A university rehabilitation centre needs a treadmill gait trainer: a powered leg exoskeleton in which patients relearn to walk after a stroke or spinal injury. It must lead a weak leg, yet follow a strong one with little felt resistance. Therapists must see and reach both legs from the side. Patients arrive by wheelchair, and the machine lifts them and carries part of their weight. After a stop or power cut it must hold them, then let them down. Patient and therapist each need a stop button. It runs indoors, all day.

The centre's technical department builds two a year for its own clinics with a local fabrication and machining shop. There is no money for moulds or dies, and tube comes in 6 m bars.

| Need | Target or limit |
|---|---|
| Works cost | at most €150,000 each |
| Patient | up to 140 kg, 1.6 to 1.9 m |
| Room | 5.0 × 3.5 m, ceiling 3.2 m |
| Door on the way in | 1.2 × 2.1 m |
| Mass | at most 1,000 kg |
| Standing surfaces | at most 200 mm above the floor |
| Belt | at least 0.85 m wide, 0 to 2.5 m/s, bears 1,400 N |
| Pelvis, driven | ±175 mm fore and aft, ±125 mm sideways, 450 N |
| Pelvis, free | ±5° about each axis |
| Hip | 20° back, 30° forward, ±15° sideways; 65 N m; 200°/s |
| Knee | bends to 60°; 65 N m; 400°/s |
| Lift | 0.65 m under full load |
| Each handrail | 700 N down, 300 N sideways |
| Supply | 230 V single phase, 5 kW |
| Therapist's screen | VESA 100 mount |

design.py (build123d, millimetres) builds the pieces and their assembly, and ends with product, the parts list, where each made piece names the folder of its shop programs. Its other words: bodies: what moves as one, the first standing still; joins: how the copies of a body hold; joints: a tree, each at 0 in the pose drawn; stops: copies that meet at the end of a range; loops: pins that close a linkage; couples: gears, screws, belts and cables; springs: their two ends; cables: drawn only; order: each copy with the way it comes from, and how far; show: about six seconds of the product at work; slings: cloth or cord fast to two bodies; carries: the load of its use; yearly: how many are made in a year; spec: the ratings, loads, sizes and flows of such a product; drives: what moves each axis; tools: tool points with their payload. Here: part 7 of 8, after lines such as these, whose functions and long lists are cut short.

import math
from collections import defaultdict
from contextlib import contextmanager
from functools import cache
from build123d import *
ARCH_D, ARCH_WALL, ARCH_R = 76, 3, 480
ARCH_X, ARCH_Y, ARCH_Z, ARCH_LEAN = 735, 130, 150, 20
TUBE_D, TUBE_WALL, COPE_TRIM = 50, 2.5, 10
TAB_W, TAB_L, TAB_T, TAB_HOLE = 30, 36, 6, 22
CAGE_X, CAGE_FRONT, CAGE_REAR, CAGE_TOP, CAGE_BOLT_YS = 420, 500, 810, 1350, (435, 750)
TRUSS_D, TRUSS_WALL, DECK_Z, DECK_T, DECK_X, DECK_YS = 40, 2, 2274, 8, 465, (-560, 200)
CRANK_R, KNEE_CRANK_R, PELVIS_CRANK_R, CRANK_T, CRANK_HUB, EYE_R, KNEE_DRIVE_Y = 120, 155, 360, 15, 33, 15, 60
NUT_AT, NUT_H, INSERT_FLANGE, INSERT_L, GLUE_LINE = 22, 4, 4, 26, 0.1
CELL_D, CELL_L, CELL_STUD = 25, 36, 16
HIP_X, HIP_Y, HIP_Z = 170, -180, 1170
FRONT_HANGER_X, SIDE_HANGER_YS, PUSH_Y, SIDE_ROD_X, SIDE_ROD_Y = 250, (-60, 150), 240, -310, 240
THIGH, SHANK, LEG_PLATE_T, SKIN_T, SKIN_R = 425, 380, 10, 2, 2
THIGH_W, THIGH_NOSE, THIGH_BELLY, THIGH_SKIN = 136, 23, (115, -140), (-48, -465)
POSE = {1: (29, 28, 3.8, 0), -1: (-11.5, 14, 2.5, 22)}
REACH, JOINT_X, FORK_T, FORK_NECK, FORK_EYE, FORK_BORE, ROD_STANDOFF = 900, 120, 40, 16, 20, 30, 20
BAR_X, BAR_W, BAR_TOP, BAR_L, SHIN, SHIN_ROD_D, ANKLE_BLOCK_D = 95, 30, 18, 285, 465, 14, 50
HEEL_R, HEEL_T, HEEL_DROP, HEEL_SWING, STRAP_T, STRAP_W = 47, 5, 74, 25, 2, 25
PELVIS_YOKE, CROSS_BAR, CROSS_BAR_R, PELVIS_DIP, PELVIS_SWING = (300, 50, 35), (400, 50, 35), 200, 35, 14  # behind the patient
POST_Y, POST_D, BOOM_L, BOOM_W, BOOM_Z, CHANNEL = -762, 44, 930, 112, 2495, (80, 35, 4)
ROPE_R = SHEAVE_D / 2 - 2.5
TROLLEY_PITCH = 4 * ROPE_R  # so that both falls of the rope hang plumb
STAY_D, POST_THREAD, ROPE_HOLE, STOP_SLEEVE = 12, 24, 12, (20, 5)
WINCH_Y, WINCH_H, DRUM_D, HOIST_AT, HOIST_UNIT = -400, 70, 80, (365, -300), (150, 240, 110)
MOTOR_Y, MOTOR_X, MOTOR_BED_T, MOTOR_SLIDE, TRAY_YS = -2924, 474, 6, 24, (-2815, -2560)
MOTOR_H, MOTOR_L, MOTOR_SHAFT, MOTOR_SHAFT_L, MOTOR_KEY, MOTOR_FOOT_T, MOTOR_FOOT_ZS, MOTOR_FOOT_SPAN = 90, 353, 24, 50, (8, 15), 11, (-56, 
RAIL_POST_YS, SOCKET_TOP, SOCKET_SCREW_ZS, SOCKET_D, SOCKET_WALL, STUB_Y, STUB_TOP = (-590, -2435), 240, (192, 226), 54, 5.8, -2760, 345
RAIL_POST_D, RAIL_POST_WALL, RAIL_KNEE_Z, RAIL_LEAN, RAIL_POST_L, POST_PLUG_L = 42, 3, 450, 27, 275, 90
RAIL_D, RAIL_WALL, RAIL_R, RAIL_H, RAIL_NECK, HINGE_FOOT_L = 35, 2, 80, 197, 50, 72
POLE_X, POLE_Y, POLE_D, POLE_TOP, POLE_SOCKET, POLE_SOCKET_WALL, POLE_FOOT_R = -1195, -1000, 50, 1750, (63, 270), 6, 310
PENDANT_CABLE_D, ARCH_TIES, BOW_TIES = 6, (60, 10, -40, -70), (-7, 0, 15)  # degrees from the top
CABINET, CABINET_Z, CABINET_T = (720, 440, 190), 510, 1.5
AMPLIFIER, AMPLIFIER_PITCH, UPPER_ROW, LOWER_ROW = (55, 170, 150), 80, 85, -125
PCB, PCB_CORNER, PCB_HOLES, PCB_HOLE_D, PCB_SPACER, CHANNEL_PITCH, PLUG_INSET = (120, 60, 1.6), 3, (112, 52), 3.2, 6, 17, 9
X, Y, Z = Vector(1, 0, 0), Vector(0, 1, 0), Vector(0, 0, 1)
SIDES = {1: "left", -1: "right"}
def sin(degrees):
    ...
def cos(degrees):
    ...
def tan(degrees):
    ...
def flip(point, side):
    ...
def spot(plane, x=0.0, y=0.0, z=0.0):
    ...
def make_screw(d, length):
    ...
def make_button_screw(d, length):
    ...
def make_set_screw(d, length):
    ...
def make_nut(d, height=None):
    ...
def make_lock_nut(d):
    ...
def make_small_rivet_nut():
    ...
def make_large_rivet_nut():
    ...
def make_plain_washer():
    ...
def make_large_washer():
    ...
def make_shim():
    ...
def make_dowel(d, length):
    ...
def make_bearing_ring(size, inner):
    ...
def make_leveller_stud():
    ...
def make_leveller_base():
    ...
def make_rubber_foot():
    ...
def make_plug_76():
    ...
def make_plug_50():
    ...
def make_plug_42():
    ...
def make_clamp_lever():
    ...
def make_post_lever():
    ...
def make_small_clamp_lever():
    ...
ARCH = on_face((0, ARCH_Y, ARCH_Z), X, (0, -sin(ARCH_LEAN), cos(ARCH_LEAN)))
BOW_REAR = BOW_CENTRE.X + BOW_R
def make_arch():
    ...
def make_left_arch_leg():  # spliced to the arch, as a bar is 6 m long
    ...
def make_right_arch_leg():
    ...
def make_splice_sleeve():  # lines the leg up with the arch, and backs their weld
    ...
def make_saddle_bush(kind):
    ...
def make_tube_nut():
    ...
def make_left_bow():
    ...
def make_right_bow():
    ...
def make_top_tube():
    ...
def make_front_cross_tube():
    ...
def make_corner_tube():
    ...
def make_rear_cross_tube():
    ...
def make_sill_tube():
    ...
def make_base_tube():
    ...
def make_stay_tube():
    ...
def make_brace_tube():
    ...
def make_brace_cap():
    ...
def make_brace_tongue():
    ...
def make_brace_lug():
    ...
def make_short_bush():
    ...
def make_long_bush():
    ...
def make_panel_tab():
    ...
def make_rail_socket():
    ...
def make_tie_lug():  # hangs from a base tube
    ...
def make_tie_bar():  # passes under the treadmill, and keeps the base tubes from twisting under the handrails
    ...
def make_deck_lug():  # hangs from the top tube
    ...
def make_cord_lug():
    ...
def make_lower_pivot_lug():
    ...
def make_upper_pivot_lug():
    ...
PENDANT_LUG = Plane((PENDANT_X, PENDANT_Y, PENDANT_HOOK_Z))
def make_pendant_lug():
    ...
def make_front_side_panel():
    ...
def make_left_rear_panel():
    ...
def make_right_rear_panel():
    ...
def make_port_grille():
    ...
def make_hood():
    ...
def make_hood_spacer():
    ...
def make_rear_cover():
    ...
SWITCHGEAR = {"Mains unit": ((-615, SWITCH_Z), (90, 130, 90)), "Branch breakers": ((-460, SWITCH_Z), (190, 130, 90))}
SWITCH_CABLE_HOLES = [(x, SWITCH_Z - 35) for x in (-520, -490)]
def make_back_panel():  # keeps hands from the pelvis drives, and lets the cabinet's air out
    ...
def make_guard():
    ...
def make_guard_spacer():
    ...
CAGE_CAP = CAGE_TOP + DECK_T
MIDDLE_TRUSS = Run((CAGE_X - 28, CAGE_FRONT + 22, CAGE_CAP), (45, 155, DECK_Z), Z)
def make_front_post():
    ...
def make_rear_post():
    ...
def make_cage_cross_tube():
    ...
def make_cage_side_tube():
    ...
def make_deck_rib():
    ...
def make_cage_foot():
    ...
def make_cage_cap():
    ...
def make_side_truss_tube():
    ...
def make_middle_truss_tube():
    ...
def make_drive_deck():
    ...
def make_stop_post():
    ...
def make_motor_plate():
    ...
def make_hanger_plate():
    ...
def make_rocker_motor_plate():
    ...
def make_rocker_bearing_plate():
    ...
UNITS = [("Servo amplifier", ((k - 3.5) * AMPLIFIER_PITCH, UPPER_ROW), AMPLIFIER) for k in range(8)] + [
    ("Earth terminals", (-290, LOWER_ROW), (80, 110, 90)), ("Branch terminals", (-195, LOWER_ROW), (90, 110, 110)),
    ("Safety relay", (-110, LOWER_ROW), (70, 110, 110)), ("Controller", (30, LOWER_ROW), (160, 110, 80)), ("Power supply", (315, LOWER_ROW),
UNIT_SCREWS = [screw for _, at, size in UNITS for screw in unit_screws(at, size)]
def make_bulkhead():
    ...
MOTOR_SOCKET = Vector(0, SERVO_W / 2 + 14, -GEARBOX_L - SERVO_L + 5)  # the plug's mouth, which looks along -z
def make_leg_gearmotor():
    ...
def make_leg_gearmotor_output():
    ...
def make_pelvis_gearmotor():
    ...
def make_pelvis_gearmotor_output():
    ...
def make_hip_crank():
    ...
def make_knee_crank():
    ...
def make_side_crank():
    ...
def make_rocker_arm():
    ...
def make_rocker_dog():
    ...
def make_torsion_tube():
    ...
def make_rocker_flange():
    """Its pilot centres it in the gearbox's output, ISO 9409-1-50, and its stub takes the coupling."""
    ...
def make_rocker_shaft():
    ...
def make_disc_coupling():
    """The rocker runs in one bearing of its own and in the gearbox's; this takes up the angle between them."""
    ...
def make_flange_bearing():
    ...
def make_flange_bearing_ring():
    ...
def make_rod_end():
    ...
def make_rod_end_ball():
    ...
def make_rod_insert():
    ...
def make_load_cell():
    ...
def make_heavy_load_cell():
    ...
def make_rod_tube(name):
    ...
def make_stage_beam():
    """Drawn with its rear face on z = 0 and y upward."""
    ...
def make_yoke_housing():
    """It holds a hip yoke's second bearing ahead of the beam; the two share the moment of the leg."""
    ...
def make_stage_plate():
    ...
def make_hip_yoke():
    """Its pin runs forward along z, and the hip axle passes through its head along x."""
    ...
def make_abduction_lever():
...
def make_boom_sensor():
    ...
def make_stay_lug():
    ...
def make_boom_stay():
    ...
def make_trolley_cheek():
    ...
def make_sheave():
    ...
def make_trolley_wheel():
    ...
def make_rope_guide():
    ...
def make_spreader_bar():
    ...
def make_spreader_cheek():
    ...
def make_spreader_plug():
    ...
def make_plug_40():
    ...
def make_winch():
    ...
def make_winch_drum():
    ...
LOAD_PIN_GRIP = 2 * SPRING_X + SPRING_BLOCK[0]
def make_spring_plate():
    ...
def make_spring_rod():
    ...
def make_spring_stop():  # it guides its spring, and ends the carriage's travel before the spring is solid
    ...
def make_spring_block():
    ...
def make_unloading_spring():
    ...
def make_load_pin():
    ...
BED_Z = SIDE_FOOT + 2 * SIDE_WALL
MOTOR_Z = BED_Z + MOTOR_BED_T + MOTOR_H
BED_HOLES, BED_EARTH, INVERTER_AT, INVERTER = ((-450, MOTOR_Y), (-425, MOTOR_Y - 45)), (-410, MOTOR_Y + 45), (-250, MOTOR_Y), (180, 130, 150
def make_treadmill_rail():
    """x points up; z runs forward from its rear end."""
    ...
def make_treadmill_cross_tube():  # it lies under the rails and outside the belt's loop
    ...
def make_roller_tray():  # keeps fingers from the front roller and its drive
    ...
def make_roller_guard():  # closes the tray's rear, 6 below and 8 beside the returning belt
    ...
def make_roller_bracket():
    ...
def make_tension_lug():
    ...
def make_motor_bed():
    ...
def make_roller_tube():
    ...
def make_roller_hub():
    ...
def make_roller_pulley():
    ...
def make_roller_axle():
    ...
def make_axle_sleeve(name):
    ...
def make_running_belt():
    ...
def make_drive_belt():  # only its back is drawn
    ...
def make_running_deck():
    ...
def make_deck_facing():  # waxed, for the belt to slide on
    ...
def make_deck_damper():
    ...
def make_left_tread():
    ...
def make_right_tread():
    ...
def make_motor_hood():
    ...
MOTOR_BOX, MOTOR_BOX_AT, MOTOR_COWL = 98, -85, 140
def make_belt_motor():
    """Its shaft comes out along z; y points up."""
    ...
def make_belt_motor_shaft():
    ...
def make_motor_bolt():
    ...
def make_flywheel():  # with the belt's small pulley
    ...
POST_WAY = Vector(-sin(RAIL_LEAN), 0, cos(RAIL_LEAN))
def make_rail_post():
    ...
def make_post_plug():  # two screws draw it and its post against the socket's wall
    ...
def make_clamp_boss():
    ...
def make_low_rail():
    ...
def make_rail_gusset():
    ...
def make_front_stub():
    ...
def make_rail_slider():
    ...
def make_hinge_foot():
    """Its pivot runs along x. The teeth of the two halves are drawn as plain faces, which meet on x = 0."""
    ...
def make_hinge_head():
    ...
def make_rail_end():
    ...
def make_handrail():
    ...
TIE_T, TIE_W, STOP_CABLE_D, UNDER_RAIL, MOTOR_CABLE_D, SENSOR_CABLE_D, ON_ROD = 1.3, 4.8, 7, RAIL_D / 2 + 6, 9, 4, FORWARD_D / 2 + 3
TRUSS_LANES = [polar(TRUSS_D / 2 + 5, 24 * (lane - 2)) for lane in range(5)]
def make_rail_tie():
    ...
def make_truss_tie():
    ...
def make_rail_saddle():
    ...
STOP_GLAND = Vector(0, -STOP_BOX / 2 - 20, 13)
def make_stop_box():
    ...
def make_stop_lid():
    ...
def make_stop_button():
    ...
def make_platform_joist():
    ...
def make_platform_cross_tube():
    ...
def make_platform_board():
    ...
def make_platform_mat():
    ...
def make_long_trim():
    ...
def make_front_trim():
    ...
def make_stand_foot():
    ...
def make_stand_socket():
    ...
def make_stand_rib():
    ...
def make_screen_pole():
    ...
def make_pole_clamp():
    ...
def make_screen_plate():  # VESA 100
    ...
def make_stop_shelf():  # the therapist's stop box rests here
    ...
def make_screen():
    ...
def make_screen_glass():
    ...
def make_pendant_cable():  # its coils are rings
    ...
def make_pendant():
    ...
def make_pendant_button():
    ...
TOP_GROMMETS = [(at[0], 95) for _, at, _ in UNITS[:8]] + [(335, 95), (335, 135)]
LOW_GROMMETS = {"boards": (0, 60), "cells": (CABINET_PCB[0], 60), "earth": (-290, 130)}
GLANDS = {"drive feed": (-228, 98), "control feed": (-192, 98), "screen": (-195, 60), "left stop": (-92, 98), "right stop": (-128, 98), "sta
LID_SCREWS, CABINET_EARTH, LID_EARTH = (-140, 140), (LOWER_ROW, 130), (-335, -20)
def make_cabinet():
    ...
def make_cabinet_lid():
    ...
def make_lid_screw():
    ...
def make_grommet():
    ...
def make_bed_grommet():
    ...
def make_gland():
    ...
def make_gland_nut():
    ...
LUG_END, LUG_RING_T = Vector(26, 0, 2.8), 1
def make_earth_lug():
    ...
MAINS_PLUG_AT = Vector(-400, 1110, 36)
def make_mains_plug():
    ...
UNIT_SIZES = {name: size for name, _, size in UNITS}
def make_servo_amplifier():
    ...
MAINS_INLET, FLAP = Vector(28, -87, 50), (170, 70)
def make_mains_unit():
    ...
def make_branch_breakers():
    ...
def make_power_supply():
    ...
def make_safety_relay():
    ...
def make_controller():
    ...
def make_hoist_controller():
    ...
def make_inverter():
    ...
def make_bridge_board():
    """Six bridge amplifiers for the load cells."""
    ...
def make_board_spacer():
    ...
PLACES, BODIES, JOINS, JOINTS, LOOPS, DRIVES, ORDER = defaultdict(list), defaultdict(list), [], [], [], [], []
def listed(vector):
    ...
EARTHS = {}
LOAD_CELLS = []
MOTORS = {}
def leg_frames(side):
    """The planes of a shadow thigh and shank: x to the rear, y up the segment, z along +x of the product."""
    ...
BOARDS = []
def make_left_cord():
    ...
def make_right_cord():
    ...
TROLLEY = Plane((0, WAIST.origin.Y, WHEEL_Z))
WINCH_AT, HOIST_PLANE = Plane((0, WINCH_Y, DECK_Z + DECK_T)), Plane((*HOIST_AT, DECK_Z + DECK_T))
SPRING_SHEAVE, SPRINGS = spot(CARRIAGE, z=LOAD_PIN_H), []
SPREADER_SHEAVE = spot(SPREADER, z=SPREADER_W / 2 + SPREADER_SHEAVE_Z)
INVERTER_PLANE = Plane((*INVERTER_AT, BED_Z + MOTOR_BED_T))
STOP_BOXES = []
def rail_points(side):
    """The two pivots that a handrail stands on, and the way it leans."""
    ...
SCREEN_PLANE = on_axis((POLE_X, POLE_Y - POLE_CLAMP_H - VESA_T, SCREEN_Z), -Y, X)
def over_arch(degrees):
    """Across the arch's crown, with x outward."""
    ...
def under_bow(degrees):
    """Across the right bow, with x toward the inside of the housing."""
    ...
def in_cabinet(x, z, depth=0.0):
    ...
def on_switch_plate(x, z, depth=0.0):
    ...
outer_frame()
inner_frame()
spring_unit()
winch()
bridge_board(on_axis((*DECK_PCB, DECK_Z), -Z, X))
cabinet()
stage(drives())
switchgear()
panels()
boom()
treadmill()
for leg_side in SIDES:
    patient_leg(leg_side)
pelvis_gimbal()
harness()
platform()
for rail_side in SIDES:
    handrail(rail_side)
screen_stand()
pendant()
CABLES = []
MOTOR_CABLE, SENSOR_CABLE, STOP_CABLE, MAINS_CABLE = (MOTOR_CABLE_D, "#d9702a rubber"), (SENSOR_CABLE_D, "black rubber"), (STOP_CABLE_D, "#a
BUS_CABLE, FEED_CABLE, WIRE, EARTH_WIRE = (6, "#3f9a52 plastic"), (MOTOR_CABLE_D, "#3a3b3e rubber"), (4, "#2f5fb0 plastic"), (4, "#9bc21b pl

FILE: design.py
def route(kind, *points, body="frame", radius=None):
    """A cable through corner points, each corner rounded. A name among the points is the body that carries those after it."""
    d, finish = kind
    corners_, bodies = [], []
    for point in points:
        if isinstance(point, str):
            body = point
        else:
            corners_.append(Vector(point))
            bodies.append(body)
    legs = [b - a for a, b in zip(corners_, corners_[1:])]
    through_ = [[bodies[0], listed(corners_[0]), listed(legs[0].normalized())]]
    for k in range(1, len(legs)):
        before, after = legs[k - 1], legs[k]
        room = min(before.length * (0.95 if k == 1 else 0.48), after.length * (0.95 if k == len(legs) - 1 else 0.48))
        reach = min(max((radius or 4 * d) * tan(before.get_angle(after) / 2), 2 * d), room)
        through_ += [[bodies[k], listed(corners_[k] + leg.normalized() * way * reach), listed(leg.normalized())] for leg, way in ((before, -1), (after, 1))]
    through_.append([bodies[-1], listed(corners_[-1]), listed(legs[-1].normalized())])
    CABLES.append({"d": d, "finish": finish, "through": through_})


def up_the_truss(side, lane):
    """From behind the bulkhead up the front post, and along the rear of the middle truss to under the deck."""
    x, y = 300 + 12 * lane, CAGE_FRONT + 75
    beside = lambda share, off=1: spot(MIDDLE_TRUSS.plane, *(off * way for way in TRUSS_LANES[lane]), share * MIDDLE_TRUSS.length)
    return [flip(point, side) for point in ((x + 22, y, 1000), (x + 22, y, CAGE_CAP + 10), beside(0.1, 1.8), beside(0.16), beside(0.87))]


def unit_point(name, dx=0.0, edge=0, depth=None):
    """A point on the front of a unit in the cabinet, or on its top or bottom edge."""
    _, (x, z), (_, height, front) = next(unit for unit in UNITS if unit[0] == name)
    return in_cabinet(x + dx, z + edge * height / 2, front if depth is None else depth)


FLOOR_RUN = 8


def motor_cables():
    socket = lambda name: spot(MOTORS[name][0], *MOTOR_SOCKET)
    top = lambda k: [in_cabinet(TOP_GROMMETS[k][0], z, TOP_GROMMETS[k][1]) for z in (UPPER_ROW + AMPLIFIER[1] / 2, CABINET[1] / 2 + 45 + 14 * (k % 3))]
    high = DECK_Z - 28
    for side, word in SIDES.items():
        for lane, axis in enumerate(("abduction", "hip", "knee")):
            mouth, x = socket(f"{word} {axis} crank"), side * (385 - 14 * lane)
            start, riser_ = top(5 - lane if side == 1 else lane), up_the_truss(side, 2 - lane)
            ends = {"abduction": [(x, 260, high), (x, mouth.Y - 45, high), (mouth.X + side * 70, mouth.Y - 45, mouth.Z), mouth - Y * 45],
                    "hip": [(x, 245, high), (x, mouth.Y + 90, high), (x, mouth.Y, mouth.Z)],
                    "knee": [(mouth.X + side * 40, 230, mouth.Z), mouth + X * side * 40]}
            route(MOTOR_CABLE, *start, (riser_[0].X, riser_[0].Y, start[1].Z + 40), *riser_[1:], *ends[axis], mouth)
    mouth = socket("pelvis sideways")
    route(MOTOR_CABLE, *top(6), (360, 650, 800), (360, 690, mouth.Z), mouth + Y * 45, mouth)
    mouth = socket("pelvis fore-aft")
    route(MOTOR_CABLE, *top(7), (375, 620, 790), (375, 755, 920), (mouth.X + 45, 755, 930), mouth + X * 45, mouth)


def sensor_cables():
    """Each load cell goes to a bridge board nearby: under the deck, in the cabinet, or on or under the stage."""
    boards, counts = dict(zip(("deck", "cabinet", "stage", "under stage"), BOARDS)), defaultdict(int)
    for index, (body, cell) in enumerate(LOAD_CELLS):
        start, side = spot(cell, CELL_D / 2 + 5, 0, CELL_L / 2), math.copysign(1, cell.origin.X)
        word, lead, inner = SIDES[side], start + cell.x_dir * 30, abs(cell.origin.X) < HIP_X
        where = "deck" if cell.origin.Z > 1800 else "cabinet" if cell.origin.Y > SIDE_ROD_Y else "stage"
        if "ankle" in body or "knee rods" in body and inner:
            where = "under stage"
        if body == "pelvis rods" and inner:
            side = 1
        board_body, board = boards[where]
        plug = spot(board, side * board.x_dir.X * (CHANNEL_PITCH / 2 + CHANNEL_PITCH * (counts[where, side] % 3)), PLUG_INSET - PCB[1] / 2, 7)
        counts[where, side] += 1
        if where == "deck":
            middle = [lead - Z * 90, board_body, (plug.X, (lead.Y + plug.Y) / 2 + 30, cell.origin.Z - 130), plug - Z * 150]
        elif where == "cabinet":
            lane = counts[where, 1] + counts[where, -1]
            x, y = LOW_GROMMETS["cells"][0] + 4.5 * (lane - 2), in_cabinet(0, 0, LOW_GROMMETS["cells"][1]).Y
            first = [lead + Vector(side * 45, 0, 30), "frame"] if "push" in body else [lead + Vector(-70, -20, 10), "frame", (370, 450, 1270), (370, 620, 1240)]
            middle = [*first, (side * 385, 688, 1010), (side * 385, 688, 262), (x + side * 60, y, 225), (x, y, 225), (x, y, plug.Z)]
        elif body == "pelvis rods":
            middle = [lead + Vector(0 if inner else side * -70, 60, 25), "stage", (plug.X, HIP_Y, HIP_Z + 75), plug + Z * 60]
        else:
            thigh, shank = leg_frames(side)
            beside = lambda plane, x, y: spot(plane, x + 5 * inner, y, side * (THIGH_W / 2 + ROD_STANDOFF + 50))
            along_leg = [f"{word} shank", beside(shank, -20, -SHANK + 90), beside(shank, 10, -110)] if "ankle" in body else []
            across = Vector(side * (HIP_X + 125), lead.Y + 10, lead.Z + 25)
            if inner:  # its cable is tied along its own rod to the fork, and back along the outer rod
                outer = LOAD_CELLS[index - 1][1]
                on = lambda rod_, along: spot(rod_, ON_ROD, 0, along - NUT_AT - NUT_H)
                across = [on(cell, 135), on(cell, 570), on(outer, 570), on(outer, 135), across - Y * 25]
            else:
                across = [across]
            to_plug = [(side * 180, -5, HIP_Z - 50), (side * 150, -12, HIP_Z + 60), plug + Z * 50] if where == "stage" else [(side * 120, plug.Y, HIP_Z - 80), plug - Z * 50]
            middle = [*across, *along_leg, f"{word} thigh", beside(thigh, 30, -THIGH + 100), spot(thigh, 75 + 5 * inner, -170, side * (THIGH_W / 2 + 24)),
                      "stage", (side * 265, -10, HIP_Z - 110), *to_plug]
        route(SENSOR_CABLE, start, lead, *middle, plug, body=body, radius=30)
    trunk = lambda where: spot(boards[where][1], 0, PCB[1] / 2 - PLUG_INSET, 7)
    x, depth = LOW_GROMMETS["boards"]
    down = lambda dx: [(-385 + dx, 678, 950), (-385 + dx, 678, 262), (x - 60, in_cabinet(0, 0, depth).Y, 205 + dx), in_cabinet(x + dx / 2, -305 + dx, depth), in_cabinet(x + dx / 2, LOWER_ROW - 55, depth)]
    loop = lambda dx: ["frame", (-120 + dx, 400, HIP_Z + 330), (-200 + dx, CAGE_FRONT + 40, CAGE_TOP + 40), (-375 + dx, 600, 1250), *down(dx)]
    route(SENSOR_CABLE, trunk("deck"), trunk("deck") - Z * 60, (0, 210, DECK_Z - 90), *up_the_truss(-1, 3)[:0:-1], *down(-9))
    route(SENSOR_CABLE, trunk("stage"), trunk("stage") + Z * 60, (0, 200, HIP_Z + 150), *loop(0), body="stage", radius=80)
    route(SENSOR_CABLE, trunk("under stage"), trunk("under stage") - Z * 40, (9, 140, HIP_Z - 65), (9, 200, HIP_Z + 135), *loop(9), body="stage", radius=30)
    route(SENSOR_CABLE, trunk("cabinet"), trunk("cabinet") + Y * 100, unit_point("Controller", 20) + Y * 35, unit_point("Controller", 20))


def from_cabinet(gland):
    """From the underside of a unit through its gland to the floor."""
    x, depth = GLANDS[gland]
    return [in_cabinet(x, LOWER_ROW - 55, depth), in_cabinet(x, FLOOR_RUN - CABINET_Z, depth)]


def floor_cables():
    floor = lambda x, y: Vector(x, y, FLOOR_RUN)
    gland = lambda box, out=0: spot(box, *(STOP_GLAND - Y * out))
    for (side, box) in zip(SIDES, STOP_BOXES):
        (_, ball), up = rail_points(side)
        under, behind, knee = ball + up * (RAIL_H - UNDER_RAIL), Y * 34, Vector(side * ARCH_X, RAIL_POST_YS[1], RAIL_KNEE_Z)
        post = [(under.X, box.origin.Y - 150, under.Z), under + Y * (RAIL_R + 10), ball + up * 90 + Y * 60]
        tied, hanging = [ball - flip(POST_WAY, side) * 120 + behind + X * side * 25, knee + behind + X * side * 32], [(ball.X - 10, ball.Y + 70, 400)]
        post += tied if side == 1 else hanging
        start = from_cabinet(f"{SIDES[side]} stop")
        route(STOP_CABLE, gland(box), gland(box, 35), gland(box, 55) + Vector(side * 30, 0, -45), *post, (side * (ARCH_X + 45), knee.Y + 70, 200), floor(side * (ARCH_X + 55), knee.Y + 200),
              floor(side * (ARCH_X + 55), 380), floor(start[1].X + side * 150, start[1].Y), *start[::-1], radius=50)
    box, start = STOP_BOXES[2], from_cabinet("stand stop")
    route(STOP_CABLE, gland(box), gland(box, 70), (POLE_X - 45, POLE_Y + 40, 700), floor(POLE_X - 45, POLE_Y + 150),
          floor(-980, -520), floor(-860, 420), floor(start[1].X, start[1].Y - 90), *start[::-1], radius=60)
    back = spot(SCREEN_PLANE, 90, -110)
    for gland_, dx in (("screen", 0), ("network", 16)):
        start = from_cabinet(gland_)
        route((6, "black rubber"), back + X * dx, back + Vector(dx, 80, 0), (POLE_X + 20 + dx, POLE_Y + 55, 1150), (POLE_X + 20 + dx, POLE_Y + 55, 150),
              floor(POLE_X + 60 + dx, POLE_Y + 170), floor(-930 + dx, -560), floor(-835 + dx, 400 - dx), floor(start[1].X, start[1].Y - 120 - dx), *start[::-1], radius=60)
    (x, z), _ = SWITCHGEAR["Mains unit"]
    inlet = on_switch_plate(x - MAINS_INLET.X, z + MAINS_INLET.Y, MAINS_INLET.Z)
    route(MAINS_CABLE, inlet, inlet - Z * 120, (inlet.X, MAINS_PLUG_AT.Y, 300), (inlet.X, MAINS_PLUG_AT.Y, MAINS_PLUG_AT.Z), MAINS_PLUG_AT, radius=60)
    for (x, z), gland_, low in zip(SWITCH_CABLE_HOLES, ("control feed", "drive feed"), (130, 150)):
        start = from_cabinet(gland_)[0]
        route(MAINS_CABLE, on_switch_plate(x, z, 10), on_switch_plate(x, z, -70), on_switch_plate(x, low, -70), (start.X, BOW_REAR - 70, low), (start.X, start.Y, low), start, radius=45)
    for kind, gland_, (x, y) in zip((FEED_CABLE, BUS_CABLE), ("treadmill", "belt control"), BED_HOLES):
        terminals = spot(INVERTER_PLANE, -INVERTER[0] / 2, y - MOTOR_Y, 100)
        route(kind, *from_cabinet(gland_), floor(x, 300), floor(x, y), (x, y, terminals.Z), terminals)
    route(BUS_CABLE, spot(INVERTER_PLANE, INVERTER[0] / 2, -45, MOTOR_H), (MOTOR_X - MOTOR_L, MOTOR_Y - 45, MOTOR_Z))  # encoder and fan
    route(MOTOR_CABLE, spot(INVERTER_PLANE, INVERTER[0] / 2, 0, 100), (-40, MOTOR_Y, BED_Z + MOTOR_BED_T + 100),
          (100, MOTOR_Y, MOTOR_Z + 100), (MOTOR_X + MOTOR_BOX_AT - MOTOR_BOX / 2, MOTOR_Y, MOTOR_Z + 100))


def overhead_cables():
    hoist = lambda x, y, lead=0: spot(HOIST_PLANE, x, y * (HOIST_UNIT[1] / 2 + lead), WINCH_H)
    for kind, unit, (x, depth), lane, rise in ((FEED_CABLE, "Branch terminals", TOP_GROMMETS[-2], 4, 42), (BUS_CABLE, "Controller", TOP_GROMMETS[-1], 3, 28)):
        start, across = unit_point(unit, 0, 1, UNIT_SIZES[unit][2] - 15), 100 + 20 * lane
        route(kind, start, start + Z * rise, in_cabinet(x, start.Z + rise - CABINET_Z, depth), in_cabinet(x, CABINET[1] / 2 + 90, depth), *up_the_truss(1, lane),
              (across, 250, DECK_Z - 20), (across, 215, DECK_Z + 45), (across, -40, DECK_Z + 70), hoist(across - 160, 1, 70), hoist(across - 160, 1))
    route(MOTOR_CABLE, spot(HOIST_PLANE, -HOIST_UNIT[0] / 2, WINCH_Y - HOIST_AT[1], WINCH_H), spot(WINCH_AT, 215, 0, WINCH_H))
    pin = SPRING_SHEAVE + X * (LOAD_PIN_GRIP / 2 + 24)
    route(SENSOR_CABLE, pin, pin + X * 45, "frame", (120, -130, DECK_Z + 110), hoist(-50, 1, 50), hoist(-50, 1), body="spring carriage", radius=30)
    top = spot(PENDANT_LUG, z=16 - TAB_T / 2)
    lane = ARCH_R + ARCH_D / 2 + PENDANT_CABLE_D / 2 + 1  # the pendant's cable is tied over the arch and under the right bow
    crown = [spot(over_arch(degrees), lane / cos(5) - ARCH_R) for degrees in range(75, -76, -10)]
    bow = [spot(under_bow(degrees), TUBE_D / 2 + PENDANT_CABLE_D / 2 + 1) for degrees in range(-9, 19, 3)]
    route((PENDANT_CABLE_D, "black rubber"), top, top + Z * 45, *crown, spot(over_arch(-80), 25) - ARCH.z_dir * 70, bow[0] + Vector(30, -120, 45), bow[0] + Vector(12, -50, -8), *bow,
          (-380, 170, DECK_Z + 66), (HOIST_AT[0] + 50, 170, DECK_Z + 66), hoist(50, 1, 70), hoist(50, 1), radius=50)
    plug = Vector(0, SENSOR_Y + 65, BOOM_TOP + 28)
    route((22, "#8b9099 plastic"), plug, plug + Y * 70, (50, POST_Y - 20, BOOM_TOP + 150),
          "frame", (60, POST_Y + 90, BOOM_TOP + 60), (100, POST_Y + 180, DECK_Z + 140), hoist(-45, -1, 110), hoist(-45, -1), body="boom", radius=80)
    r, level = ROPE_R, WHEEL_Z + ROPE_R  # the rope is braided polyethylene that breaks at 12 kN, and carries 0.7 kN
    rope = lambda body, at, way: [body, listed(at), listed(way)]
    drum, gap, turned_back = spot(WINCH_AT, z=WINCH_H - DRUM_D / 2), TROLLEY_PITCH / 2, SPRING_SHEAVE + Z * r
    anchor, eye = Vector(0, END_STOP_Y, BOOM_Z), STOP_SLEEVE[0] / 2 + 2.2  # a spliced eye round the stop sleeve
    CABLES.append({"d": 4, "finish": "#d8d8d4 plastic", "through": [
        rope("drum", drum, Y), rope("spring carriage", SPRING_SHEAVE - Z * r, Y), rope("spring carriage", SPRING_SHEAVE + Y * r, Z),
        rope("spring carriage", turned_back, (Vector(0, POST_Y + 60, level) - turned_back).normalized()), rope("boom", (0, POST_Y + 30, level), -Y),
        rope("trolley", spot(TROLLEY, 0, gap, r), -Y), rope("trolley", spot(TROLLEY, 0, gap - r), -Z),
        rope("spreader", SPREADER_SHEAVE + Y * r, -Z), rope("spreader", SPREADER_SHEAVE - Z * r, -Y), rope("spreader", SPREADER_SHEAVE - Y * r, Z),
        rope("trolley", spot(TROLLEY, 0, r - gap), Z), rope("trolley", spot(TROLLEY, 0, -gap, r), -Y), rope("boom", anchor + Z * eye, -Y),
        rope("boom", anchor - Y * eye, -Z), rope("boom", anchor - Z * eye, Y), rope("boom", anchor + Vector(0, 55, eye - 3), Vector(0, 1, 0.3).normalized())]})


def cabinet_wires():
    hop = lambda a, b, rise: route(WIRE, a, Vector(a.X, a.Y + rise, a.Z), Vector(b.X, a.Y + rise, b.Z), b)
    amplifier = lambda k, dz: in_cabinet(UNITS[k][1][0], UPPER_ROW + dz, AMPLIFIER[2])
    for first, second, dz, rise in (("Earth terminals", "Branch terminals", 12, 50), ("Branch terminals", "Safety relay", 0, 25), ("Branch terminals", "Safety relay", -12, 25), ("Branch terminals", "Power supply", -34, 45),
                                    ("Power supply", "Safety relay", -24, 25), ("Power supply", "Controller", -12, 20), ("Safety relay", "Controller", 10, 25)):
        hop(unit_point(first) + Z * dz, unit_point(second) + Z * dz, rise)
    for name, k, dz in (("Safety relay", 2, -50), ("Controller", 4, -50)):
        hop(amplifier(k, dz), unit_point(name) + Z * 25, 22)
    unit, breakers = (on_switch_plate(x, z, size[2] / 2) for (x, z), size in SWITCHGEAR.values())
    route(MAINS_CABLE, unit + X * SWITCHGEAR["Mains unit"][1][0] / 2, breakers - X * SWITCHGEAR["Branch breakers"][1][0] / 2)
    for k in range(7):  # switched mains and fieldbus, from each amplifier to the next
        for dz in (40, -10):
            hop(amplifier(k, dz) + X * 5, amplifier(k + 1, dz) - X * 5, 22)


def earth_wires():
    """From the earth terminals to cabinet, lid and both frames, and from the inverter to the treadmill's frame."""
    end = lambda name, lead: [spot(EARTHS[name], *(LUG_END + X * lead)), spot(EARTHS[name], *LUG_END)]
    terminal = lambda dx, dz, rise: [unit_point("Earth terminals", dx) + Vector(0, y, dz) for y in (0, rise)]
    route(EARTH_WIRE, *terminal(-12, 34, 25), in_cabinet(-320, LOWER_ROW + 75, CABINET_EARTH[1]), *end("cabinet", 50))
    route(EARTH_WIRE, *terminal(-12, -12, 50), in_cabinet(-320, -185, 170), *end("lid", 110))  # long enough to lay the lid aside
    x, depth = LOW_GROMMETS["earth"]
    for name, dx in (("inner frame", -3), ("outer frame", 3)):
        start, last = terminal(dx, -30, depth - UNIT_SIZES["Earth terminals"][2]), end(name, 30)
        route(EARTH_WIRE, *start, (x + dx, start[1].Y, last[0].Z), *last)
    last = end("treadmill", 18)
    route(EARTH_WIRE, spot(INVERTER_PLANE, -INVERTER[0] / 2, 45, 60), (last[0].X, last[0].Y, last[0].Z + 57), *last)


motor_cables()
earth_wires()
sensor_cables()
floor_cables()
overhead_cables()
cabinet_wires()


# ---------------------------------------------------------------- two strides on the belt

# hip flexion, knee flexion, abduction and pitch of the foot, in eighths of a stride
GAIT = [(27, 10, 0, -10), (21, 16, 0, 0), (8, 12, 0, 0), (-4, 11, 0, 2), (-13, 18, 2, 20), (-1, 46, 5, 22), (19, 56, 5, 8), (30, 28, 2, -4)]
EIGHTH = 0.36  # seconds


def stride(count):
    sideways, forward = 7 * sin(45 * count + 180), 4 * sin(90 * count) + 3 * sin(22.5 * count)
    move = {"pelvis sideways": sideways, "pelvis fore-aft": forward, "winch": 70 + 25 * sin(90 * count), "pelvis rods": 0.6 + 0.6 * sin(90 * count), "belt": 330 * -(count + 1),
            "pelvis turn": 7 * cos(45 * count), "pelvis roll": 3 * sin(45 * count) - 7 * cos(45 * count) * cos(PELVIS_DIP),
            "trolley": -PELVIS_CRANK_R * sin(forward), "boom": math.degrees(math.atan2(-PELVIS_CRANK_R * sin(sideways), POST_Y - TROLLEY.origin.Y + PELVIS_CRANK_R * sin(forward)))}
    for side, word in SIDES.items():
        hip, knee, abduction, pitch = GAIT[(count + (0 if side == 1 else 4)) % 8]
        hip_now, knee_now, _, pitch_now = POSE[side]
        swung = hip - knee - hip_now + knee_now
        move |= {f"{word} hip": hip - hip_now, f"{word} knee": knee - knee_now, f"{word} abduction": abduction, f"{word} knee arm": 0,
                 f"{word} heel": max(-HEEL_SWING, min(HEEL_SWING, pitch - pitch_now + swung * SHANK / SHIN))}
    return {"move": {name: round(value, 1) for name, value in move.items()}, "seconds": EIGHTH, "steady": True}


if __name__ == "__main__":
    assembly = Compound(children=[
        *[at * make_small_rivet_nut() for at in PLACES["Small rivet nut"]],  # Small rivet nut
        *[at * make_large_rivet_nut() for at in PLACES["Large rivet nut"]],  # Large rivet nut
        *[at * make_plain_washer() for at in PLACES["Plain washer"]],  # Plain washer
        *[at * make_large_washer() for at in PLACES["Large washer"]],  # Large washer
        *[at * make_leveller_stud() for at in PLACES["Leveller stud"]],  # Leveller stud
        *[at * make_leveller_base() for at in PLACES["Leveller base"]],  # Leveller base
        *[at * make_rubber_foot() for at in PLACES["Rubber foot"]],  # Rubber foot
        *[at * make_plug_76() for at in PLACES["Plug 76"]],  # Plug 76
        *[at * make_plug_50() for at in PLACES["Plug 50"]],  # Plug 50
        *[at * make_plug_42() for at in PLACES["Plug 42"]],  # Plug 42
        *[at * make_clamp_lever() for at in PLACES["Clamp lever"]],  # Clamp lever
        *[at * make_post_lever() for at in PLACES["Post lever"]],  # Post lever
        *[at * make_small_clamp_lever() for at in PLACES["Small clamp lever"]],  # Small clamp lever
        *[at * make_arch() for at in PLACES["Arch"]],  # Arch
        *[at * make_left_arch_leg() for at in PLACES["Left arch leg"]],  # Left arch leg
        *[at * make_right_arch_leg() for at in PLACES["Right arch leg"]],  # Right arch leg
        *[at * make_splice_sleeve() for at in PLACES["Splice sleeve"]],  # Splice sleeve
        *[at * make_saddle_bush("Leg") for at in PLACES["Leg bush"]],  # Leg bush
        *[at * make_saddle_bush("Stay") for at in PLACES["Stay bush"]],  # Stay bush
        *[at * make_saddle_bush("Tube") for at in PLACES["Tube bush"]],  # Tube bush
        *[at * make_tube_nut() for at in PLACES["Tube nut"]],  # Tube nut
        *[at * make_left_bow() for at in PLACES["Left bow"]],  # Left bow
        *[at * make_right_bow() for at in PLACES["Right bow"]],  # Right bow
        *[at * make_top_tube() for at in PLACES["Top tube"]],  # Top tube
        *[at * make_front_cross_tube() for at in PLACES["Front cross tube"]],  # Front cross tube
        *[at * make_corner_tube() for at in PLACES["Corner tube"]],  # Corner tube
        *[at * make_rear_cross_tube() for at in PLACES["Rear cross tube"]],  # Rear cross tube
        *[at * make_sill_tube() for at in PLACES["Sill tube"]],  # Sill tube
        *[at * make_base_tube() for at in PLACES["Base tube"]],  # Base tube
        *[at * make_stay_tube() for at in PLACES["Stay tube"]],  # Stay tube
        *[at * make_brace_tube() for at in PLACES["Brace tube"]],  # Brace tube
        *[at * make_brace_cap() for at in PLACES["Brace cap"]],  # Brace cap
        *[at * make_brace_tongue() for at in PLACES["Brace tongue"]],  # Brace tongue
        *[at * make_brace_lug() for at in PLACES["Brace lug"]],  # Brace lug
        *[at * make_short_bush() for at in PLACES["Short bush"]],  # Short bush
        *[at * make_long_bush() for at in PLACES["Long bush"]],  # Long bush
        *[at * make_panel_tab() for at in PLACES["Panel tab"]],  # Panel tab
        *[at * make_rail_socket() for at in PLACES["Rail socket"]],  # Rail socket
        *[at * make_tie_lug() for at in PLACES["Tie lug"]],  # Tie lug
        *[at * make_tie_bar() for at in PLACES["Tie bar"]],  # Tie bar
        *[at * make_deck_lug() for at in PLACES["Deck lug"]],  # Deck lug
        *[at * make_cord_lug() for at in PLACES["Cord lug"]],  # Cord lug
        *[at * make_lower_pivot_lug() for at in PLACES["Lower pivot lug"]],  # Lower pivot lug
        *[at * make_upper_pivot_lug() for at in PLACES["Upper pivot lug"]],  # Upper pivot lug
        *[at * make_pendant_lug() for at in PLACES["Pendant lug"]],  # Pendant lug
        *[at * make_front_side_panel() for at in PLACES["Front side panel"]],  # Front side panel
        *[at * make_left_rear_panel() for at in PLACES["Left rear panel"]],  # Left rear panel
        *[at * make_right_rear_panel() for at in PLACES["Right rear panel"]],  # Right rear panel
        *[at * make_port_grille() for at in PLACES["Port grille"]],  # Port grille
        *[at * make_hood() for at in PLACES["Hood"]],  # Hood
        *[at * make_hood_spacer() for at in PLACES["Hood spacer"]],  # Hood spacer
        *[at * make_rear_cover() for at in PLACES["Rear cover"]],  # Rear cover
        *[at * make_back_panel() for at in PLACES["Back panel"]],  # Back panel
        *[at * make_guard() for at in PLACES["Guard"]],  # Guard
        *[at * make_guard_spacer() for at in PLACES["Guard spacer"]],  # Guard spacer
        *[at * make_front_post() for at in PLACES["Front post"]],  # Front post
        *[at * make_rear_post() for at in PLACES["Rear post"]],  # Rear post
        *[at * make_cage_cross_tube() for at in PLACES["Cage cross tube"]],  # Cage cross tube
        *[at * make_cage_side_tube() for at in PLACES["Cage side tube"]],  # Cage side tube
        *[at * make_deck_rib() for at in PLACES["Deck rib"]],  # Deck rib
        *[at * make_cage_foot() for at in PLACES["Cage foot"]],  # Cage foot
        *[at * make_cage_cap() for at in PLACES["Cage cap"]],  # Cage cap
        *[at * make_side_truss_tube() for at in PLACES["Side truss tube"]],  # Side truss tube
        *[at * make_middle_truss_tube() for at in PLACES["Middle truss tube"]],  # Middle truss tube
        *[at * make_drive_deck() for at in PLACES["Drive deck"]],  # Drive deck
        *[at * make_stop_post() for at in PLACES["Stop post"]],  # Stop post
        *[at * make_motor_plate() for at in PLACES["Motor plate"]],  # Motor plate
        *[at * make_hanger_plate() for at in PLACES["Hanger plate"]],  # Hanger plate
        *[at * make_rocker_motor_plate() for at in PLACES["Rocker motor plate"]],  # Rocker motor plate
        *[at * make_rocker_bearing_plate() for at in PLACES["Rocker bearing plate"]],  # Rocker bearing plate
        *[at * make_bulkhead() for at in PLACES["Bulkhead"]],  # Bulkhead
        *[at * make_leg_gearmotor() for at in PLACES["Leg gearmotor"]],  # Leg gearmotor
        *[at * make_leg_gearmotor_output() for at in PLACES["Leg gearmotor output"]],  # Leg gearmotor output
        *[at * make_pelvis_gearmotor() for at in PLACES["Pelvis gearmotor"]],  # Pelvis gearmotor
        *[at * make_pelvis_gearmotor_output() for at in PLACES["Pelvis gearmotor output"]],  # Pelvis gearmotor output
        *[at * make_hip_crank() for at in PLACES["Hip crank"]],  # Hip crank
        *[at * make_knee_crank() for at in PLACES["Knee crank"]],  # Knee crank
        *[at * make_side_crank() for at in PLACES["Side crank"]],  # Side crank
        *[at * make_rocker_arm() for at in PLACES["Rocker arm"]],  # Rocker arm
        *[at * make_rocker_dog() for at in PLACES["Rocker dog"]],  # Rocker dog
        *[at * make_torsion_tube() for at in PLACES["Torsion tube"]],  # Torsion tube
        *[at * make_rocker_flange() for at in PLACES["Rocker flange"]],  # Rocker flange
        *[at * make_rocker_shaft() for at in PLACES["Rocker shaft"]],  # Rocker shaft
        *[at * make_disc_coupling() for at in PLACES["Disc coupling"]],  # Disc coupling
        *[at * make_flange_bearing() for at in PLACES["Flange bearing"]],  # Flange bearing
        *[at * make_flange_bearing_ring() for at in PLACES["Flange bearing ring"]],  # Flange bearing ring
        *[at * make_rod_end() for at in PLACES["Rod end"]],  # Rod end
        *[at * make_rod_end_ball() for at in PLACES["Rod end ball"]],  # Rod end ball
        *[at * make_rod_insert() for at in PLACES["Rod insert"]],  # Rod insert
        *[at * make_load_cell() for at in PLACES["Load cell"]],  # Load cell
        *[at * make_heavy_load_cell() for at in PLACES["Heavy load cell"]],  # Heavy load cell
        *[at * make_rod_tube("Hanger tube") for at in PLACES["Hanger tube"]],  # Hanger tube
        *[at * make_rod_tube("Drive rod tube") for at in PLACES["Drive rod tube"]],  # Drive rod tube
        *[at * make_rod_tube("Knee rod tube") for at in PLACES["Knee rod tube"]],  # Knee rod tube
        *[at * make_rod_tube("Coupler tube") for at in PLACES["Coupler tube"]],  # Coupler tube
        *[at * make_rod_tube("Push rod tube") for at in PLACES["Push rod tube"]],  # Push rod tube
        *[at * make_rod_tube("Side rod tube") for at in PLACES["Side rod tube"]],  # Side rod tube
        *[at * make_rod_tube("Pelvis rod tube") for at in PLACES["Pelvis rod tube"]],  # Pelvis rod tube
        *[at * make_rod_tube("Pelvis diagonal tube") for at in PLACES["Pelvis diagonal tube"]],  # Pelvis diagonal tube
        *[at * make_rod_tube("Outer knee tube") for at in PLACES["Outer knee tube"]],  # Outer knee tube
        *[at * make_rod_tube("Inner knee tube") for at in PLACES["Inner knee tube"]],  # Inner knee tube
        *[at * make_rod_tube("Outer ankle tube") for at in PLACES["Outer ankle tube"]],  # Outer ankle tube
        *[at * make_rod_tube("Inner ankle tube") for at in PLACES["Inner ankle tube"]],  # Inner ankle tube
        *[at * make_stage_beam() for at in PLACES["Stage beam"]],  # Stage beam
        *[at * make_yoke_housing() for at in PLACES["Yoke housing"]],  # Yoke housing
        *[at * make_stage_plate() for at in PLACES["Stage plate"]],  # Stage plate
        *[at * make_hip_yoke() for at in PLACES["Hip yoke"]],  # Hip yoke
        *[at * make_abduction_lever() for at in PLACES["Abduction lever"]],  # Abduction lever
        *[at * make_lever_pin() for at in PLACES["Lever pin"]],  # Lever pin
        *[at * make_hip_axle() for at in PLACES["Hip axle"]],  # Hip axle
        *[at * make_knee_axle() for at in PLACES["Knee axle"]],  # Knee axle
        *[at * make_ankle_axle() for at in PLACES["Ankle axle"]],  # Ankle axle
        *[at * make_sleeve("Yoke spacer") for at in PLACES["Yoke spacer"]],  # Yoke spacer
        *[at * make_sleeve("Yoke sleeve") for at in PLACES["Yoke sleeve"]],  # Yoke sleeve
        *[at * make_sleeve("Hip sleeve") for at in PLACES["Hip sleeve"]],  # Hip sleeve
        *[at * make_sleeve("Rocker spacer") for at in PLACES["Rocker spacer"]],  # Rocker spacer
        *[at * make_sleeve("Knee spacer") for at in PLACES["Knee spacer"]],  # Knee spacer
        *[at * make_sleeve("Axle washer") for at in PLACES["Axle washer"]],  # Axle washer
        *[at * make_sleeve("Coupler sleeve") for at in PLACES["Coupler sleeve"]],  # Coupler sleeve
        *[at * make_sleeve("Cord spacer") for at in PLACES["Cord spacer"]],  # Cord spacer
        *[at * make_sleeve("Pelvis spacer") for at in PLACES["Pelvis spacer"]],  # Pelvis spacer
        *[at * make_sleeve("Pelvis sleeve") for at in PLACES["Pelvis sleeve"]],  # Pelvis sleeve
        *[at * make_sleeve("Deck sleeve") for at in PLACES["Deck sleeve"]],  # Deck sleeve
        *[at * make_sleeve("Shaft washer") for at in PLACES["Shaft washer"]],  # Shaft washer
        *[at * make_sleeve("Rod spacer") for at in PLACES["Rod spacer"]],  # Rod spacer
        *[at * make_inner_thigh_plate() for at in PLACES["Inner thigh plate"]],  # Inner thigh plate
        *[at * make_outer_thigh_plate() for at in PLACES["Outer thigh plate"]],  # Outer thigh plate
        *[at * make_shank_plate() for at in PLACES["Shank plate"]],  # Shank plate
        *[at * make_thigh_skin() for at in PLACES["Thigh skin"]],  # Thigh skin
        *[at * make_shank_skin() for at in PLACES["Shank skin"]],  # Shank skin

        *[at * make_thigh_back() for at in PLACES["Thigh back"]],  # Thigh back
        *[at * make_shank_back() for at in PLACES["Shank back"]],  # Shank back
        *[at * make_knee_stop() for at in PLACES["Knee stop"]],  # Knee stop
        *[at * make_knee_rocker() for at in PLACES["Knee rocker"]],  # Knee rocker
        *[at * make_rocker_cheek() for at in PLACES["Rocker cheek"]],  # Rocker cheek
        *[at * make_left_knee_fork() for at in PLACES["Left knee fork"]],  # Left knee fork
        *[at * make_right_knee_fork() for at in PLACES["Right knee fork"]],  # Right knee fork
        *[at * make_left_ankle_fork() for at in PLACES["Left ankle fork"]],  # Left ankle fork
        *[at * make_right_ankle_fork() for at in PLACES["Right ankle fork"]],  # Right ankle fork
        *[at * make_gimbal_screw() for at in PLACES["Gimbal screw"]],  # Gimbal screw
        *[at * make_gimbal_spacer() for at in PLACES["Gimbal spacer"]],  # Gimbal spacer
        *[at * make_pivot_spacer() for at in PLACES["Pivot spacer"]],  # Pivot spacer
        *[at * make_gimbal_cap() for at in PLACES["Gimbal cap"]],  # Gimbal cap
        *[at * make_pivot_cap() for at in PLACES["Pivot cap"]],  # Pivot cap
        *[at * make_shank_bar() for at in PLACES["Shank bar"]],  # Shank bar
        *[at * make_shin_rod() for at in PLACES["Shin rod"]],  # Shin rod
        *[at * make_ankle_block() for at in PLACES["Ankle block"]],  # Ankle block
        *[at * make_leg_handle() for at in PLACES["Leg handle"]],  # Leg handle
        *[at * make_cuff_shell() for at in PLACES["Cuff shell"]],  # Cuff shell
        *[at * make_cuff_pad() for at in PLACES["Cuff pad"]],  # Cuff pad
        *[at * make_cuff_strap() for at in PLACES["Cuff strap"]],  # Cuff strap
        *[at * make_shin_pad() for at in PLACES["Shin pad"]],  # Shin pad
        *[at * make_cuff_buckle() for at in PLACES["Cuff buckle"]],  # Cuff buckle
        *[at * make_foot_strap() for at in PLACES["Foot strap"]],  # Foot strap
        *[at * make_foot_buckle() for at in PLACES["Foot buckle"]],  # Foot buckle
        *[at * make_left_heel_cradle() for at in PLACES["Left heel cradle"]],  # Left heel cradle
        *[at * make_right_heel_cradle() for at in PLACES["Right heel cradle"]],  # Right heel cradle
        *[at * make_pelvis_yoke() for at in PLACES["Pelvis yoke"]],  # Pelvis yoke
        *[at * make_pelvis_pin() for at in PLACES["Pelvis pin"]],  # Pelvis pin
        *[at * make_pelvis_arm() for at in PLACES["Pelvis arm"]],  # Pelvis arm
        *[at * make_pelvis_cross_bar() for at in PLACES["Pelvis cross bar"]],  # Pelvis cross bar
        *[at * make_hip_link() for at in PLACES["Hip link"]],  # Hip link
        *[at * make_link_sleeve() for at in PLACES["Link sleeve"]],  # Link sleeve
        *[at * make_pelvis_bracket() for at in PLACES["Pelvis bracket"]],  # Pelvis bracket
        *[at * make_back_plate() for at in PLACES["Back plate"]],  # Back plate
        *[at * make_back_hook() for at in PLACES["Back hook"]],  # Back hook
        *[at * make_plunger() for at in PLACES["Plunger"]],  # Plunger
        *[at * make_plunger_knob() for at in PLACES["Plunger knob"]],  # Plunger knob
        *[at * make_harness_belt() for at in PLACES["Harness belt"]],  # Harness belt
        *[at * make_harness_webbing() for at in PLACES["Harness webbing"]],  # Harness webbing
        *[at * make_harness_buckle() for at in PLACES["Harness buckle"]],  # Harness buckle
        *[at * make_belt_tab() for at in PLACES["Belt tab"]],  # Belt tab
        *[at * make_hook_tab() for at in PLACES["Hook tab"]],  # Hook tab
        *[at * make_left_riser() for at in PLACES["Left riser"]],  # Left riser
        *[at * make_right_riser() for at in PLACES["Right riser"]],  # Right riser
        *[at * make_spreader_strap() for at in PLACES["Spreader strap"]],  # Spreader strap
        *[at * make_strap_strut() for at in PLACES["Strap strut"]],  # Strap strut
        *[at * make_harness_hook() for at in PLACES["Harness hook"]],  # Harness hook
        *[at * make_pivot_housing() for at in PLACES["Pivot housing"]],  # Pivot housing
        *[at * make_boom_post() for at in PLACES["Boom post"]],  # Boom post
        *[at * make_rope_fairlead() for at in PLACES["Rope fairlead"]],  # Rope fairlead
        *[at * make_pivot_bush() for at in PLACES["Pivot bush"]],  # Pivot bush
        *[at * make_pivot_screw() for at in PLACES["Pivot screw"]],  # Pivot screw
        *[at * make_boom_channel() for at in PLACES["Boom channel"]],  # Boom channel
        *[at * make_stop_sleeve() for at in PLACES["Stop sleeve"]],  # Stop sleeve
        *[at * make_boom_bracket() for at in PLACES["Boom bracket"]],  # Boom bracket
        *[at * make_boom_bridge() for at in PLACES["Boom bridge"]],  # Boom bridge
        *[at * make_boom_sensor() for at in PLACES["Boom sensor"]],  # Boom sensor
        *[at * make_stay_lug() for at in PLACES["Stay lug"]],  # Stay lug
        *[at * make_boom_stay() for at in PLACES["Boom stay"]],  # Boom stay
        *[at * make_trolley_cheek() for at in PLACES["Trolley cheek"]],  # Trolley cheek
        *[at * make_sheave() for at in PLACES["Sheave"]],  # Sheave
        *[at * make_trolley_wheel() for at in PLACES["Trolley wheel"]],  # Trolley wheel
        *[at * make_rope_guide() for at in PLACES["Rope guide"]],  # Rope guide
        *[at * make_spreader_bar() for at in PLACES["Spreader bar"]],  # Spreader bar
        *[at * make_spreader_cheek() for at in PLACES["Spreader cheek"]],  # Spreader cheek
        *[at * make_spreader_plug() for at in PLACES["Spreader plug"]],  # Spreader plug
        *[at * make_plug_40() for at in PLACES["Plug 40"]],  # Plug 40
        *[at * make_winch() for at in PLACES["Winch"]],  # Winch
        *[at * make_winch_drum() for at in PLACES["Winch drum"]],  # Winch drum
        *[at * make_spring_plate() for at in PLACES["Spring plate"]],  # Spring plate
        *[at * make_spring_rod() for at in PLACES["Spring rod"]],  # Spring rod
        *[at * make_spring_stop() for at in PLACES["Spring stop"]],  # Spring stop
        *[at * make_spring_block() for at in PLACES["Spring block"]],  # Spring block
        *[at * make_unloading_spring() for at in PLACES["Unloading spring"]],  # Unloading spring
        *[at * make_load_pin() for at in PLACES["Load pin"]],  # Load pin
        *[at * make_treadmill_rail() for at in PLACES["Treadmill rail"]],  # Treadmill rail
        *[at * make_treadmill_cross_tube() for at in PLACES["Treadmill cross tube"]],  # Treadmill cross tube
        *[at * make_roller_tray() for at in PLACES["Roller tray"]],  # Roller tray
        *[at * make_roller_guard() for at in PLACES["Roller guard"]],  # Roller guard
        *[at * make_roller_bracket() for at in PLACES["Roller bracket"]],  # Roller bracket
        *[at * make_tension_lug() for at in PLACES["Tension lug"]],  # Tension lug
        *[at * make_motor_bed() for at in PLACES["Motor bed"]],  # Motor bed
        *[at * make_roller_tube() for at in PLACES["Roller tube"]],  # Roller tube
        *[at * make_roller_hub() for at in PLACES["Roller hub"]],  # Roller hub
        *[at * make_roller_pulley() for at in PLACES["Roller pulley"]],  # Roller pulley
        *[at * make_roller_axle() for at in PLACES["Roller axle"]],  # Roller axle
        *[at * make_axle_sleeve("Rear axle sleeve") for at in PLACES["Rear axle sleeve"]],  # Rear axle sleeve
        *[at * make_axle_sleeve("Front axle sleeve") for at in PLACES["Front axle sleeve"]],  # Front axle sleeve
        *[at * make_axle_sleeve("Pulley sleeve") for at in PLACES["Pulley sleeve"]],  # Pulley sleeve
        *[at * make_running_belt() for at in PLACES["Running belt"]],  # Running belt
        *[at * make_drive_belt() for at in PLACES["Drive belt"]],  # Drive belt
        *[at * make_running_deck() for at in PLACES["Running deck"]],  # Running deck
        *[at * make_deck_facing() for at in PLACES["Deck facing"]],  # Deck facing
        *[at * make_deck_damper() for at in PLACES["Deck damper"]],  # Deck damper
        *[at * make_left_tread() for at in PLACES["Left tread"]],  # Left tread
        *[at * make_right_tread() for at in PLACES["Right tread"]],  # Right tread
        *[at * make_motor_hood() for at in PLACES["Motor hood"]],  # Motor hood
        *[at * make_belt_motor() for at in PLACES["Belt motor"]],  # Belt motor
        *[at * make_belt_motor_shaft() for at in PLACES["Belt motor shaft"]],  # Belt motor shaft
        *[at * make_motor_bolt() for at in PLACES["Motor bolt"]],  # Motor bolt
        *[at * make_flywheel() for at in PLACES["Flywheel"]],  # Flywheel
        *[at * make_rail_post() for at in PLACES["Rail post"]],  # Rail post
        *[at * make_post_plug() for at in PLACES["Post plug"]],  # Post plug
        *[at * make_clamp_boss() for at in PLACES["Clamp boss"]],  # Clamp boss
        *[at * make_low_rail() for at in PLACES["Low rail"]],  # Low rail
        *[at * make_rail_gusset() for at in PLACES["Rail gusset"]],  # Rail gusset
        *[at * make_front_stub() for at in PLACES["Front stub"]],  # Front stub
        *[at * make_rail_slider() for at in PLACES["Rail slider"]],  # Rail slider
        *[at * make_hinge_foot() for at in PLACES["Hinge foot"]],  # Hinge foot
        *[at * make_hinge_head() for at in PLACES["Hinge head"]],  # Hinge head
        *[at * make_rail_end() for at in PLACES["Rail end"]],  # Rail end
        *[at * make_handrail() for at in PLACES["Handrail"]],  # Handrail
        *[at * make_rail_tie() for at in PLACES["Rail tie"]],  # Rail tie
        *[at * make_truss_tie() for at in PLACES["Truss tie"]],  # Truss tie
        *[at * make_rail_saddle() for at in PLACES["Rail saddle"]],  # Rail saddle
        *[at * make_stop_box() for at in PLACES["Stop box"]],  # Stop box
        *[at * make_stop_lid() for at in PLACES["Stop lid"]],  # Stop lid
        *[at * make_stop_button() for at in PLACES["Stop button"]],  # Stop button
        *[at * make_platform_joist() for at in PLACES["Platform joist"]],  # Platform joist
        *[at * make_platform_cross_tube() for at in PLACES["Platform cross tube"]],  # Platform cross tube
        *[at * make_platform_board() for at in PLACES["Platform board"]],  # Platform board
        *[at * make_platform_mat() for at in PLACES["Platform mat"]],  # Platform mat
        *[at * make_long_trim() for at in PLACES["Long trim"]],  # Long trim
        *[at * make_front_trim() for at in PLACES["Front trim"]],  # Front trim
        *[at * make_stand_foot() for at in PLACES["Stand foot"]],  # Stand foot
        *[at * make_stand_socket() for at in PLACES["Stand socket"]],  # Stand socket
        *[at * make_stand_rib() for at in PLACES["Stand rib"]],  # Stand rib
        *[at * make_screen_pole() for at in PLACES["Screen pole"]],  # Screen pole
        *[at * make_pole_clamp() for at in PLACES["Pole clamp"]],  # Pole clamp
        *[at * make_screen_plate() for at in PLACES["Screen plate"]],  # Screen plate
        *[at * make_stop_shelf() for at in PLACES["Stop shelf"]],  # Stop shelf
        *[at * make_screen() for at in PLACES["Screen"]],  # Screen
        *[at * make_screen_glass() for at in PLACES["Screen glass"]],  # Screen glass
        *[at * make_pendant_cable() for at in PLACES["Pendant cable"]],  # Pendant cable
        *[at * make_pendant() for at in PLACES["Pendant"]],  # Pendant
        *[at * make_pendant_button() for at in PLACES["Pendant button"]],  # Pendant button
        *[at * make_cabinet() for at in PLACES["Cabinet"]],  # Cabinet
        *[at * make_cabinet_lid() for at in PLACES["Cabinet lid"]],  # Cabinet lid
        *[at * make_lid_screw() for at in PLACES["Lid screw"]],  # Lid screw
        *[at * make_grommet() for at in PLACES["Grommet"]],  # Grommet
        *[at * make_bed_grommet() for at in PLACES["Bed grommet"]],  # Bed grommet
        *[at * make_gland() for at in PLACES["Gland"]],  # Gland
        *[at * make_gland_nut() for at in PLACES["Gland nut"]],  # Gland nut
        *[at * make_earth_lug() for at in PLACES["Earth lug"]],  # Earth lug
        *[at * make_mains_plug() for at in PLACES["Mains plug"]],  # Mains plug
        *[at * make_servo_amplifier() for at in PLACES["Servo amplifier"]],  # Servo amplifier
        *[at * make_mains_unit() for at in PLACES["Mains unit"]],  # Mains unit
        *[at * make_branch_breakers() for at in PLACES["Branch breakers"]],  # Branch breakers
        *[at * make_power_supply() for at in PLACES["Power supply"]],  # Power supply
        *[at * make_safety_relay() for at in PLACES["Safety relay"]],  # Safety relay
        *[at * make_controller() for at in PLACES["Controller"]],  # Controller
        *[at * make_hoist_controller() for at in PLACES["Hoist controller"]],  # Hoist controller
        *[at * make_inverter() for at in PLACES["Inverter"]],  # Inverter
        *[at * make_bridge_board() for at in PLACES["Bridge board"]],  # Bridge board
        *[at * make_board_spacer() for at in PLACES["Board spacer"]],  # Board spacer
        *[at * make_nut(8, NUT_H) for at in PLACES["Thin nut M8"]],  # Thin nut M8
        *[at * make_left_cord() for at in PLACES["Left cord"]],  # Left cord
        *[at * make_right_cord() for at in PLACES["Right cord"]],  # Right cord
        *[at * make_button_screw(8, 10) for at in PLACES["Button screw M8x10"]],  # Button screw M8x10
        *[at * make_button_screw(6, 8) for at in PLACES["Button screw M6x8"]],  # Button screw M6x8
        *[at * make_nut(16) for at in PLACES["Nut M16"]],  # Nut M16
        *[at * make_screw(12, 120) for at in PLACES["Screw M12x120"]],  # Screw M12x120
        *[at * make_screw(12, 80) for at in PLACES["Screw M12x80"]],  # Screw M12x80
        *[at * make_screw(6, 10) for at in PLACES["Screw M6x10"]],  # Screw M6x10
        *[at * make_screw(12, 150) for at in PLACES["Screw M12x150"]],  # Screw M12x150
        *[at * make_screw(10, 30) for at in PLACES["Screw M10x30"]],  # Screw M10x30
        *[at * make_lock_nut(10) for at in PLACES["Lock nut M10"]],  # Lock nut M10
        *[at * make_screw(16, 40) for at in PLACES["Screw M16x40"]],  # Screw M16x40
        *[at * make_shim() for at in PLACES["Shim washer"]],  # Shim washer
        *[at * make_screw(8, 12) for at in PLACES["Screw M8x12"]],  # Screw M8x12
        *[at * make_screw(8, 25) for at in PLACES["Screw M8x25"]],  # Screw M8x25
        *[at * make_screw(8, 20) for at in PLACES["Screw M8x20"]],  # Screw M8x20
        *[at * make_screw(5, 10) for at in PLACES["Screw M5x10"]],  # Screw M5x10
        *[at * make_screw(3, 16) for at in PLACES["Screw M3x16"]],  # Screw M3x16
        *[at * make_button_screw(6, 10) for at in PLACES["Button screw M6x10"]],  # Button screw M6x10
        *[at * make_nut(6) for at in PLACES["Nut M6"]],  # Nut M6
        *[at * make_screw(5, 14) for at in PLACES["Screw M5x14"]],  # Screw M5x14
        *[at * make_screw(6, 20) for at in PLACES["Screw M6x20"]],  # Screw M6x20
        *[at * make_dowel(6, 20) for at in PLACES["Dowel 6x20"]],  # Dowel 6x20
        *[at * make_screw(6, 25) for at in PLACES["Screw M6x25"]],  # Screw M6x25
        *[at * make_screw(8, 35) for at in PLACES["Screw M8x35"]],  # Screw M8x35
        *[at * make_screw(10, 25) for at in PLACES["Screw M10x25"]],  # Screw M10x25
        *[at * make_set_screw(5, 5) for at in PLACES["Set screw M5x5"]],  # Set screw M5x5
        *[at * make_bearing_ring("3205", False) for at in PLACES["Bearing 3205 outer ring"]],  # Bearing 3205 outer ring
        *[at * make_bearing_ring("3205", True) for at in PLACES["Bearing 3205 inner ring"]],  # Bearing 3205 inner ring
        *[at * make_set_screw(8, 10) for at in PLACES["Set screw M8x10"]],  # Set screw M8x10
        *[at * make_bearing_ring("3002", False) for at in PLACES["Bearing 3002 outer ring"]],  # Bearing 3002 outer ring
        *[at * make_bearing_ring("3002", True) for at in PLACES["Bearing 3002 inner ring"]],  # Bearing 3002 inner ring
        *[at * make_screw(8, 65) for at in PLACES["Screw M8x65"]],  # Screw M8x65
        *[at * make_button_screw(5, 10) for at in PLACES["Button screw M5x10"]],  # Button screw M5x10
        *[at * make_screw(8, 120) for at in PLACES["Screw M8x120"]],  # Screw M8x120
        *[at * make_nut(8) for at in PLACES["Nut M8"]],  # Nut M8
        *[at * make_screw(8, 40) for at in PLACES["Screw M8x40"]],  # Screw M8x40
        *[at * make_bearing_ring("6002", False) for at in PLACES["Bearing 6002 outer ring"]],  # Bearing 6002 outer ring
        *[at * make_bearing_ring("6002", True) for at in PLACES["Bearing 6002 inner ring"]],  # Bearing 6002 inner ring
        *[at * make_screw(6, 55) for at in PLACES["Screw M6x55"]],  # Screw M6x55
        *[at * make_screw(8, 50) for at in PLACES["Screw M8x50"]],  # Screw M8x50
        *[at * make_screw(8, 45) for at in PLACES["Screw M8x45"]],  # Screw M8x45
        *[at * make_screw(8, 55) for at in PLACES["Screw M8x55"]],  # Screw M8x55
        *[at * make_button_screw(6, 70) for at in PLACES["Button screw M6x70"]],  # Button screw M6x70
        *[at * make_button_screw(6, 30) for at in PLACES["Button screw M6x30"]],  # Button screw M6x30
        *[at * make_bearing_ring("6205", False) for at in PLACES["Bearing 6205 outer ring"]],  # Bearing 6205 outer ring
        *[at * make_bearing_ring("6205", True) for at in PLACES["Bearing 6205 inner ring"]],  # Bearing 6205 inner ring
        *[at * make_screw(10, 90) for at in PLACES["Screw M10x90"]],  # Screw M10x90
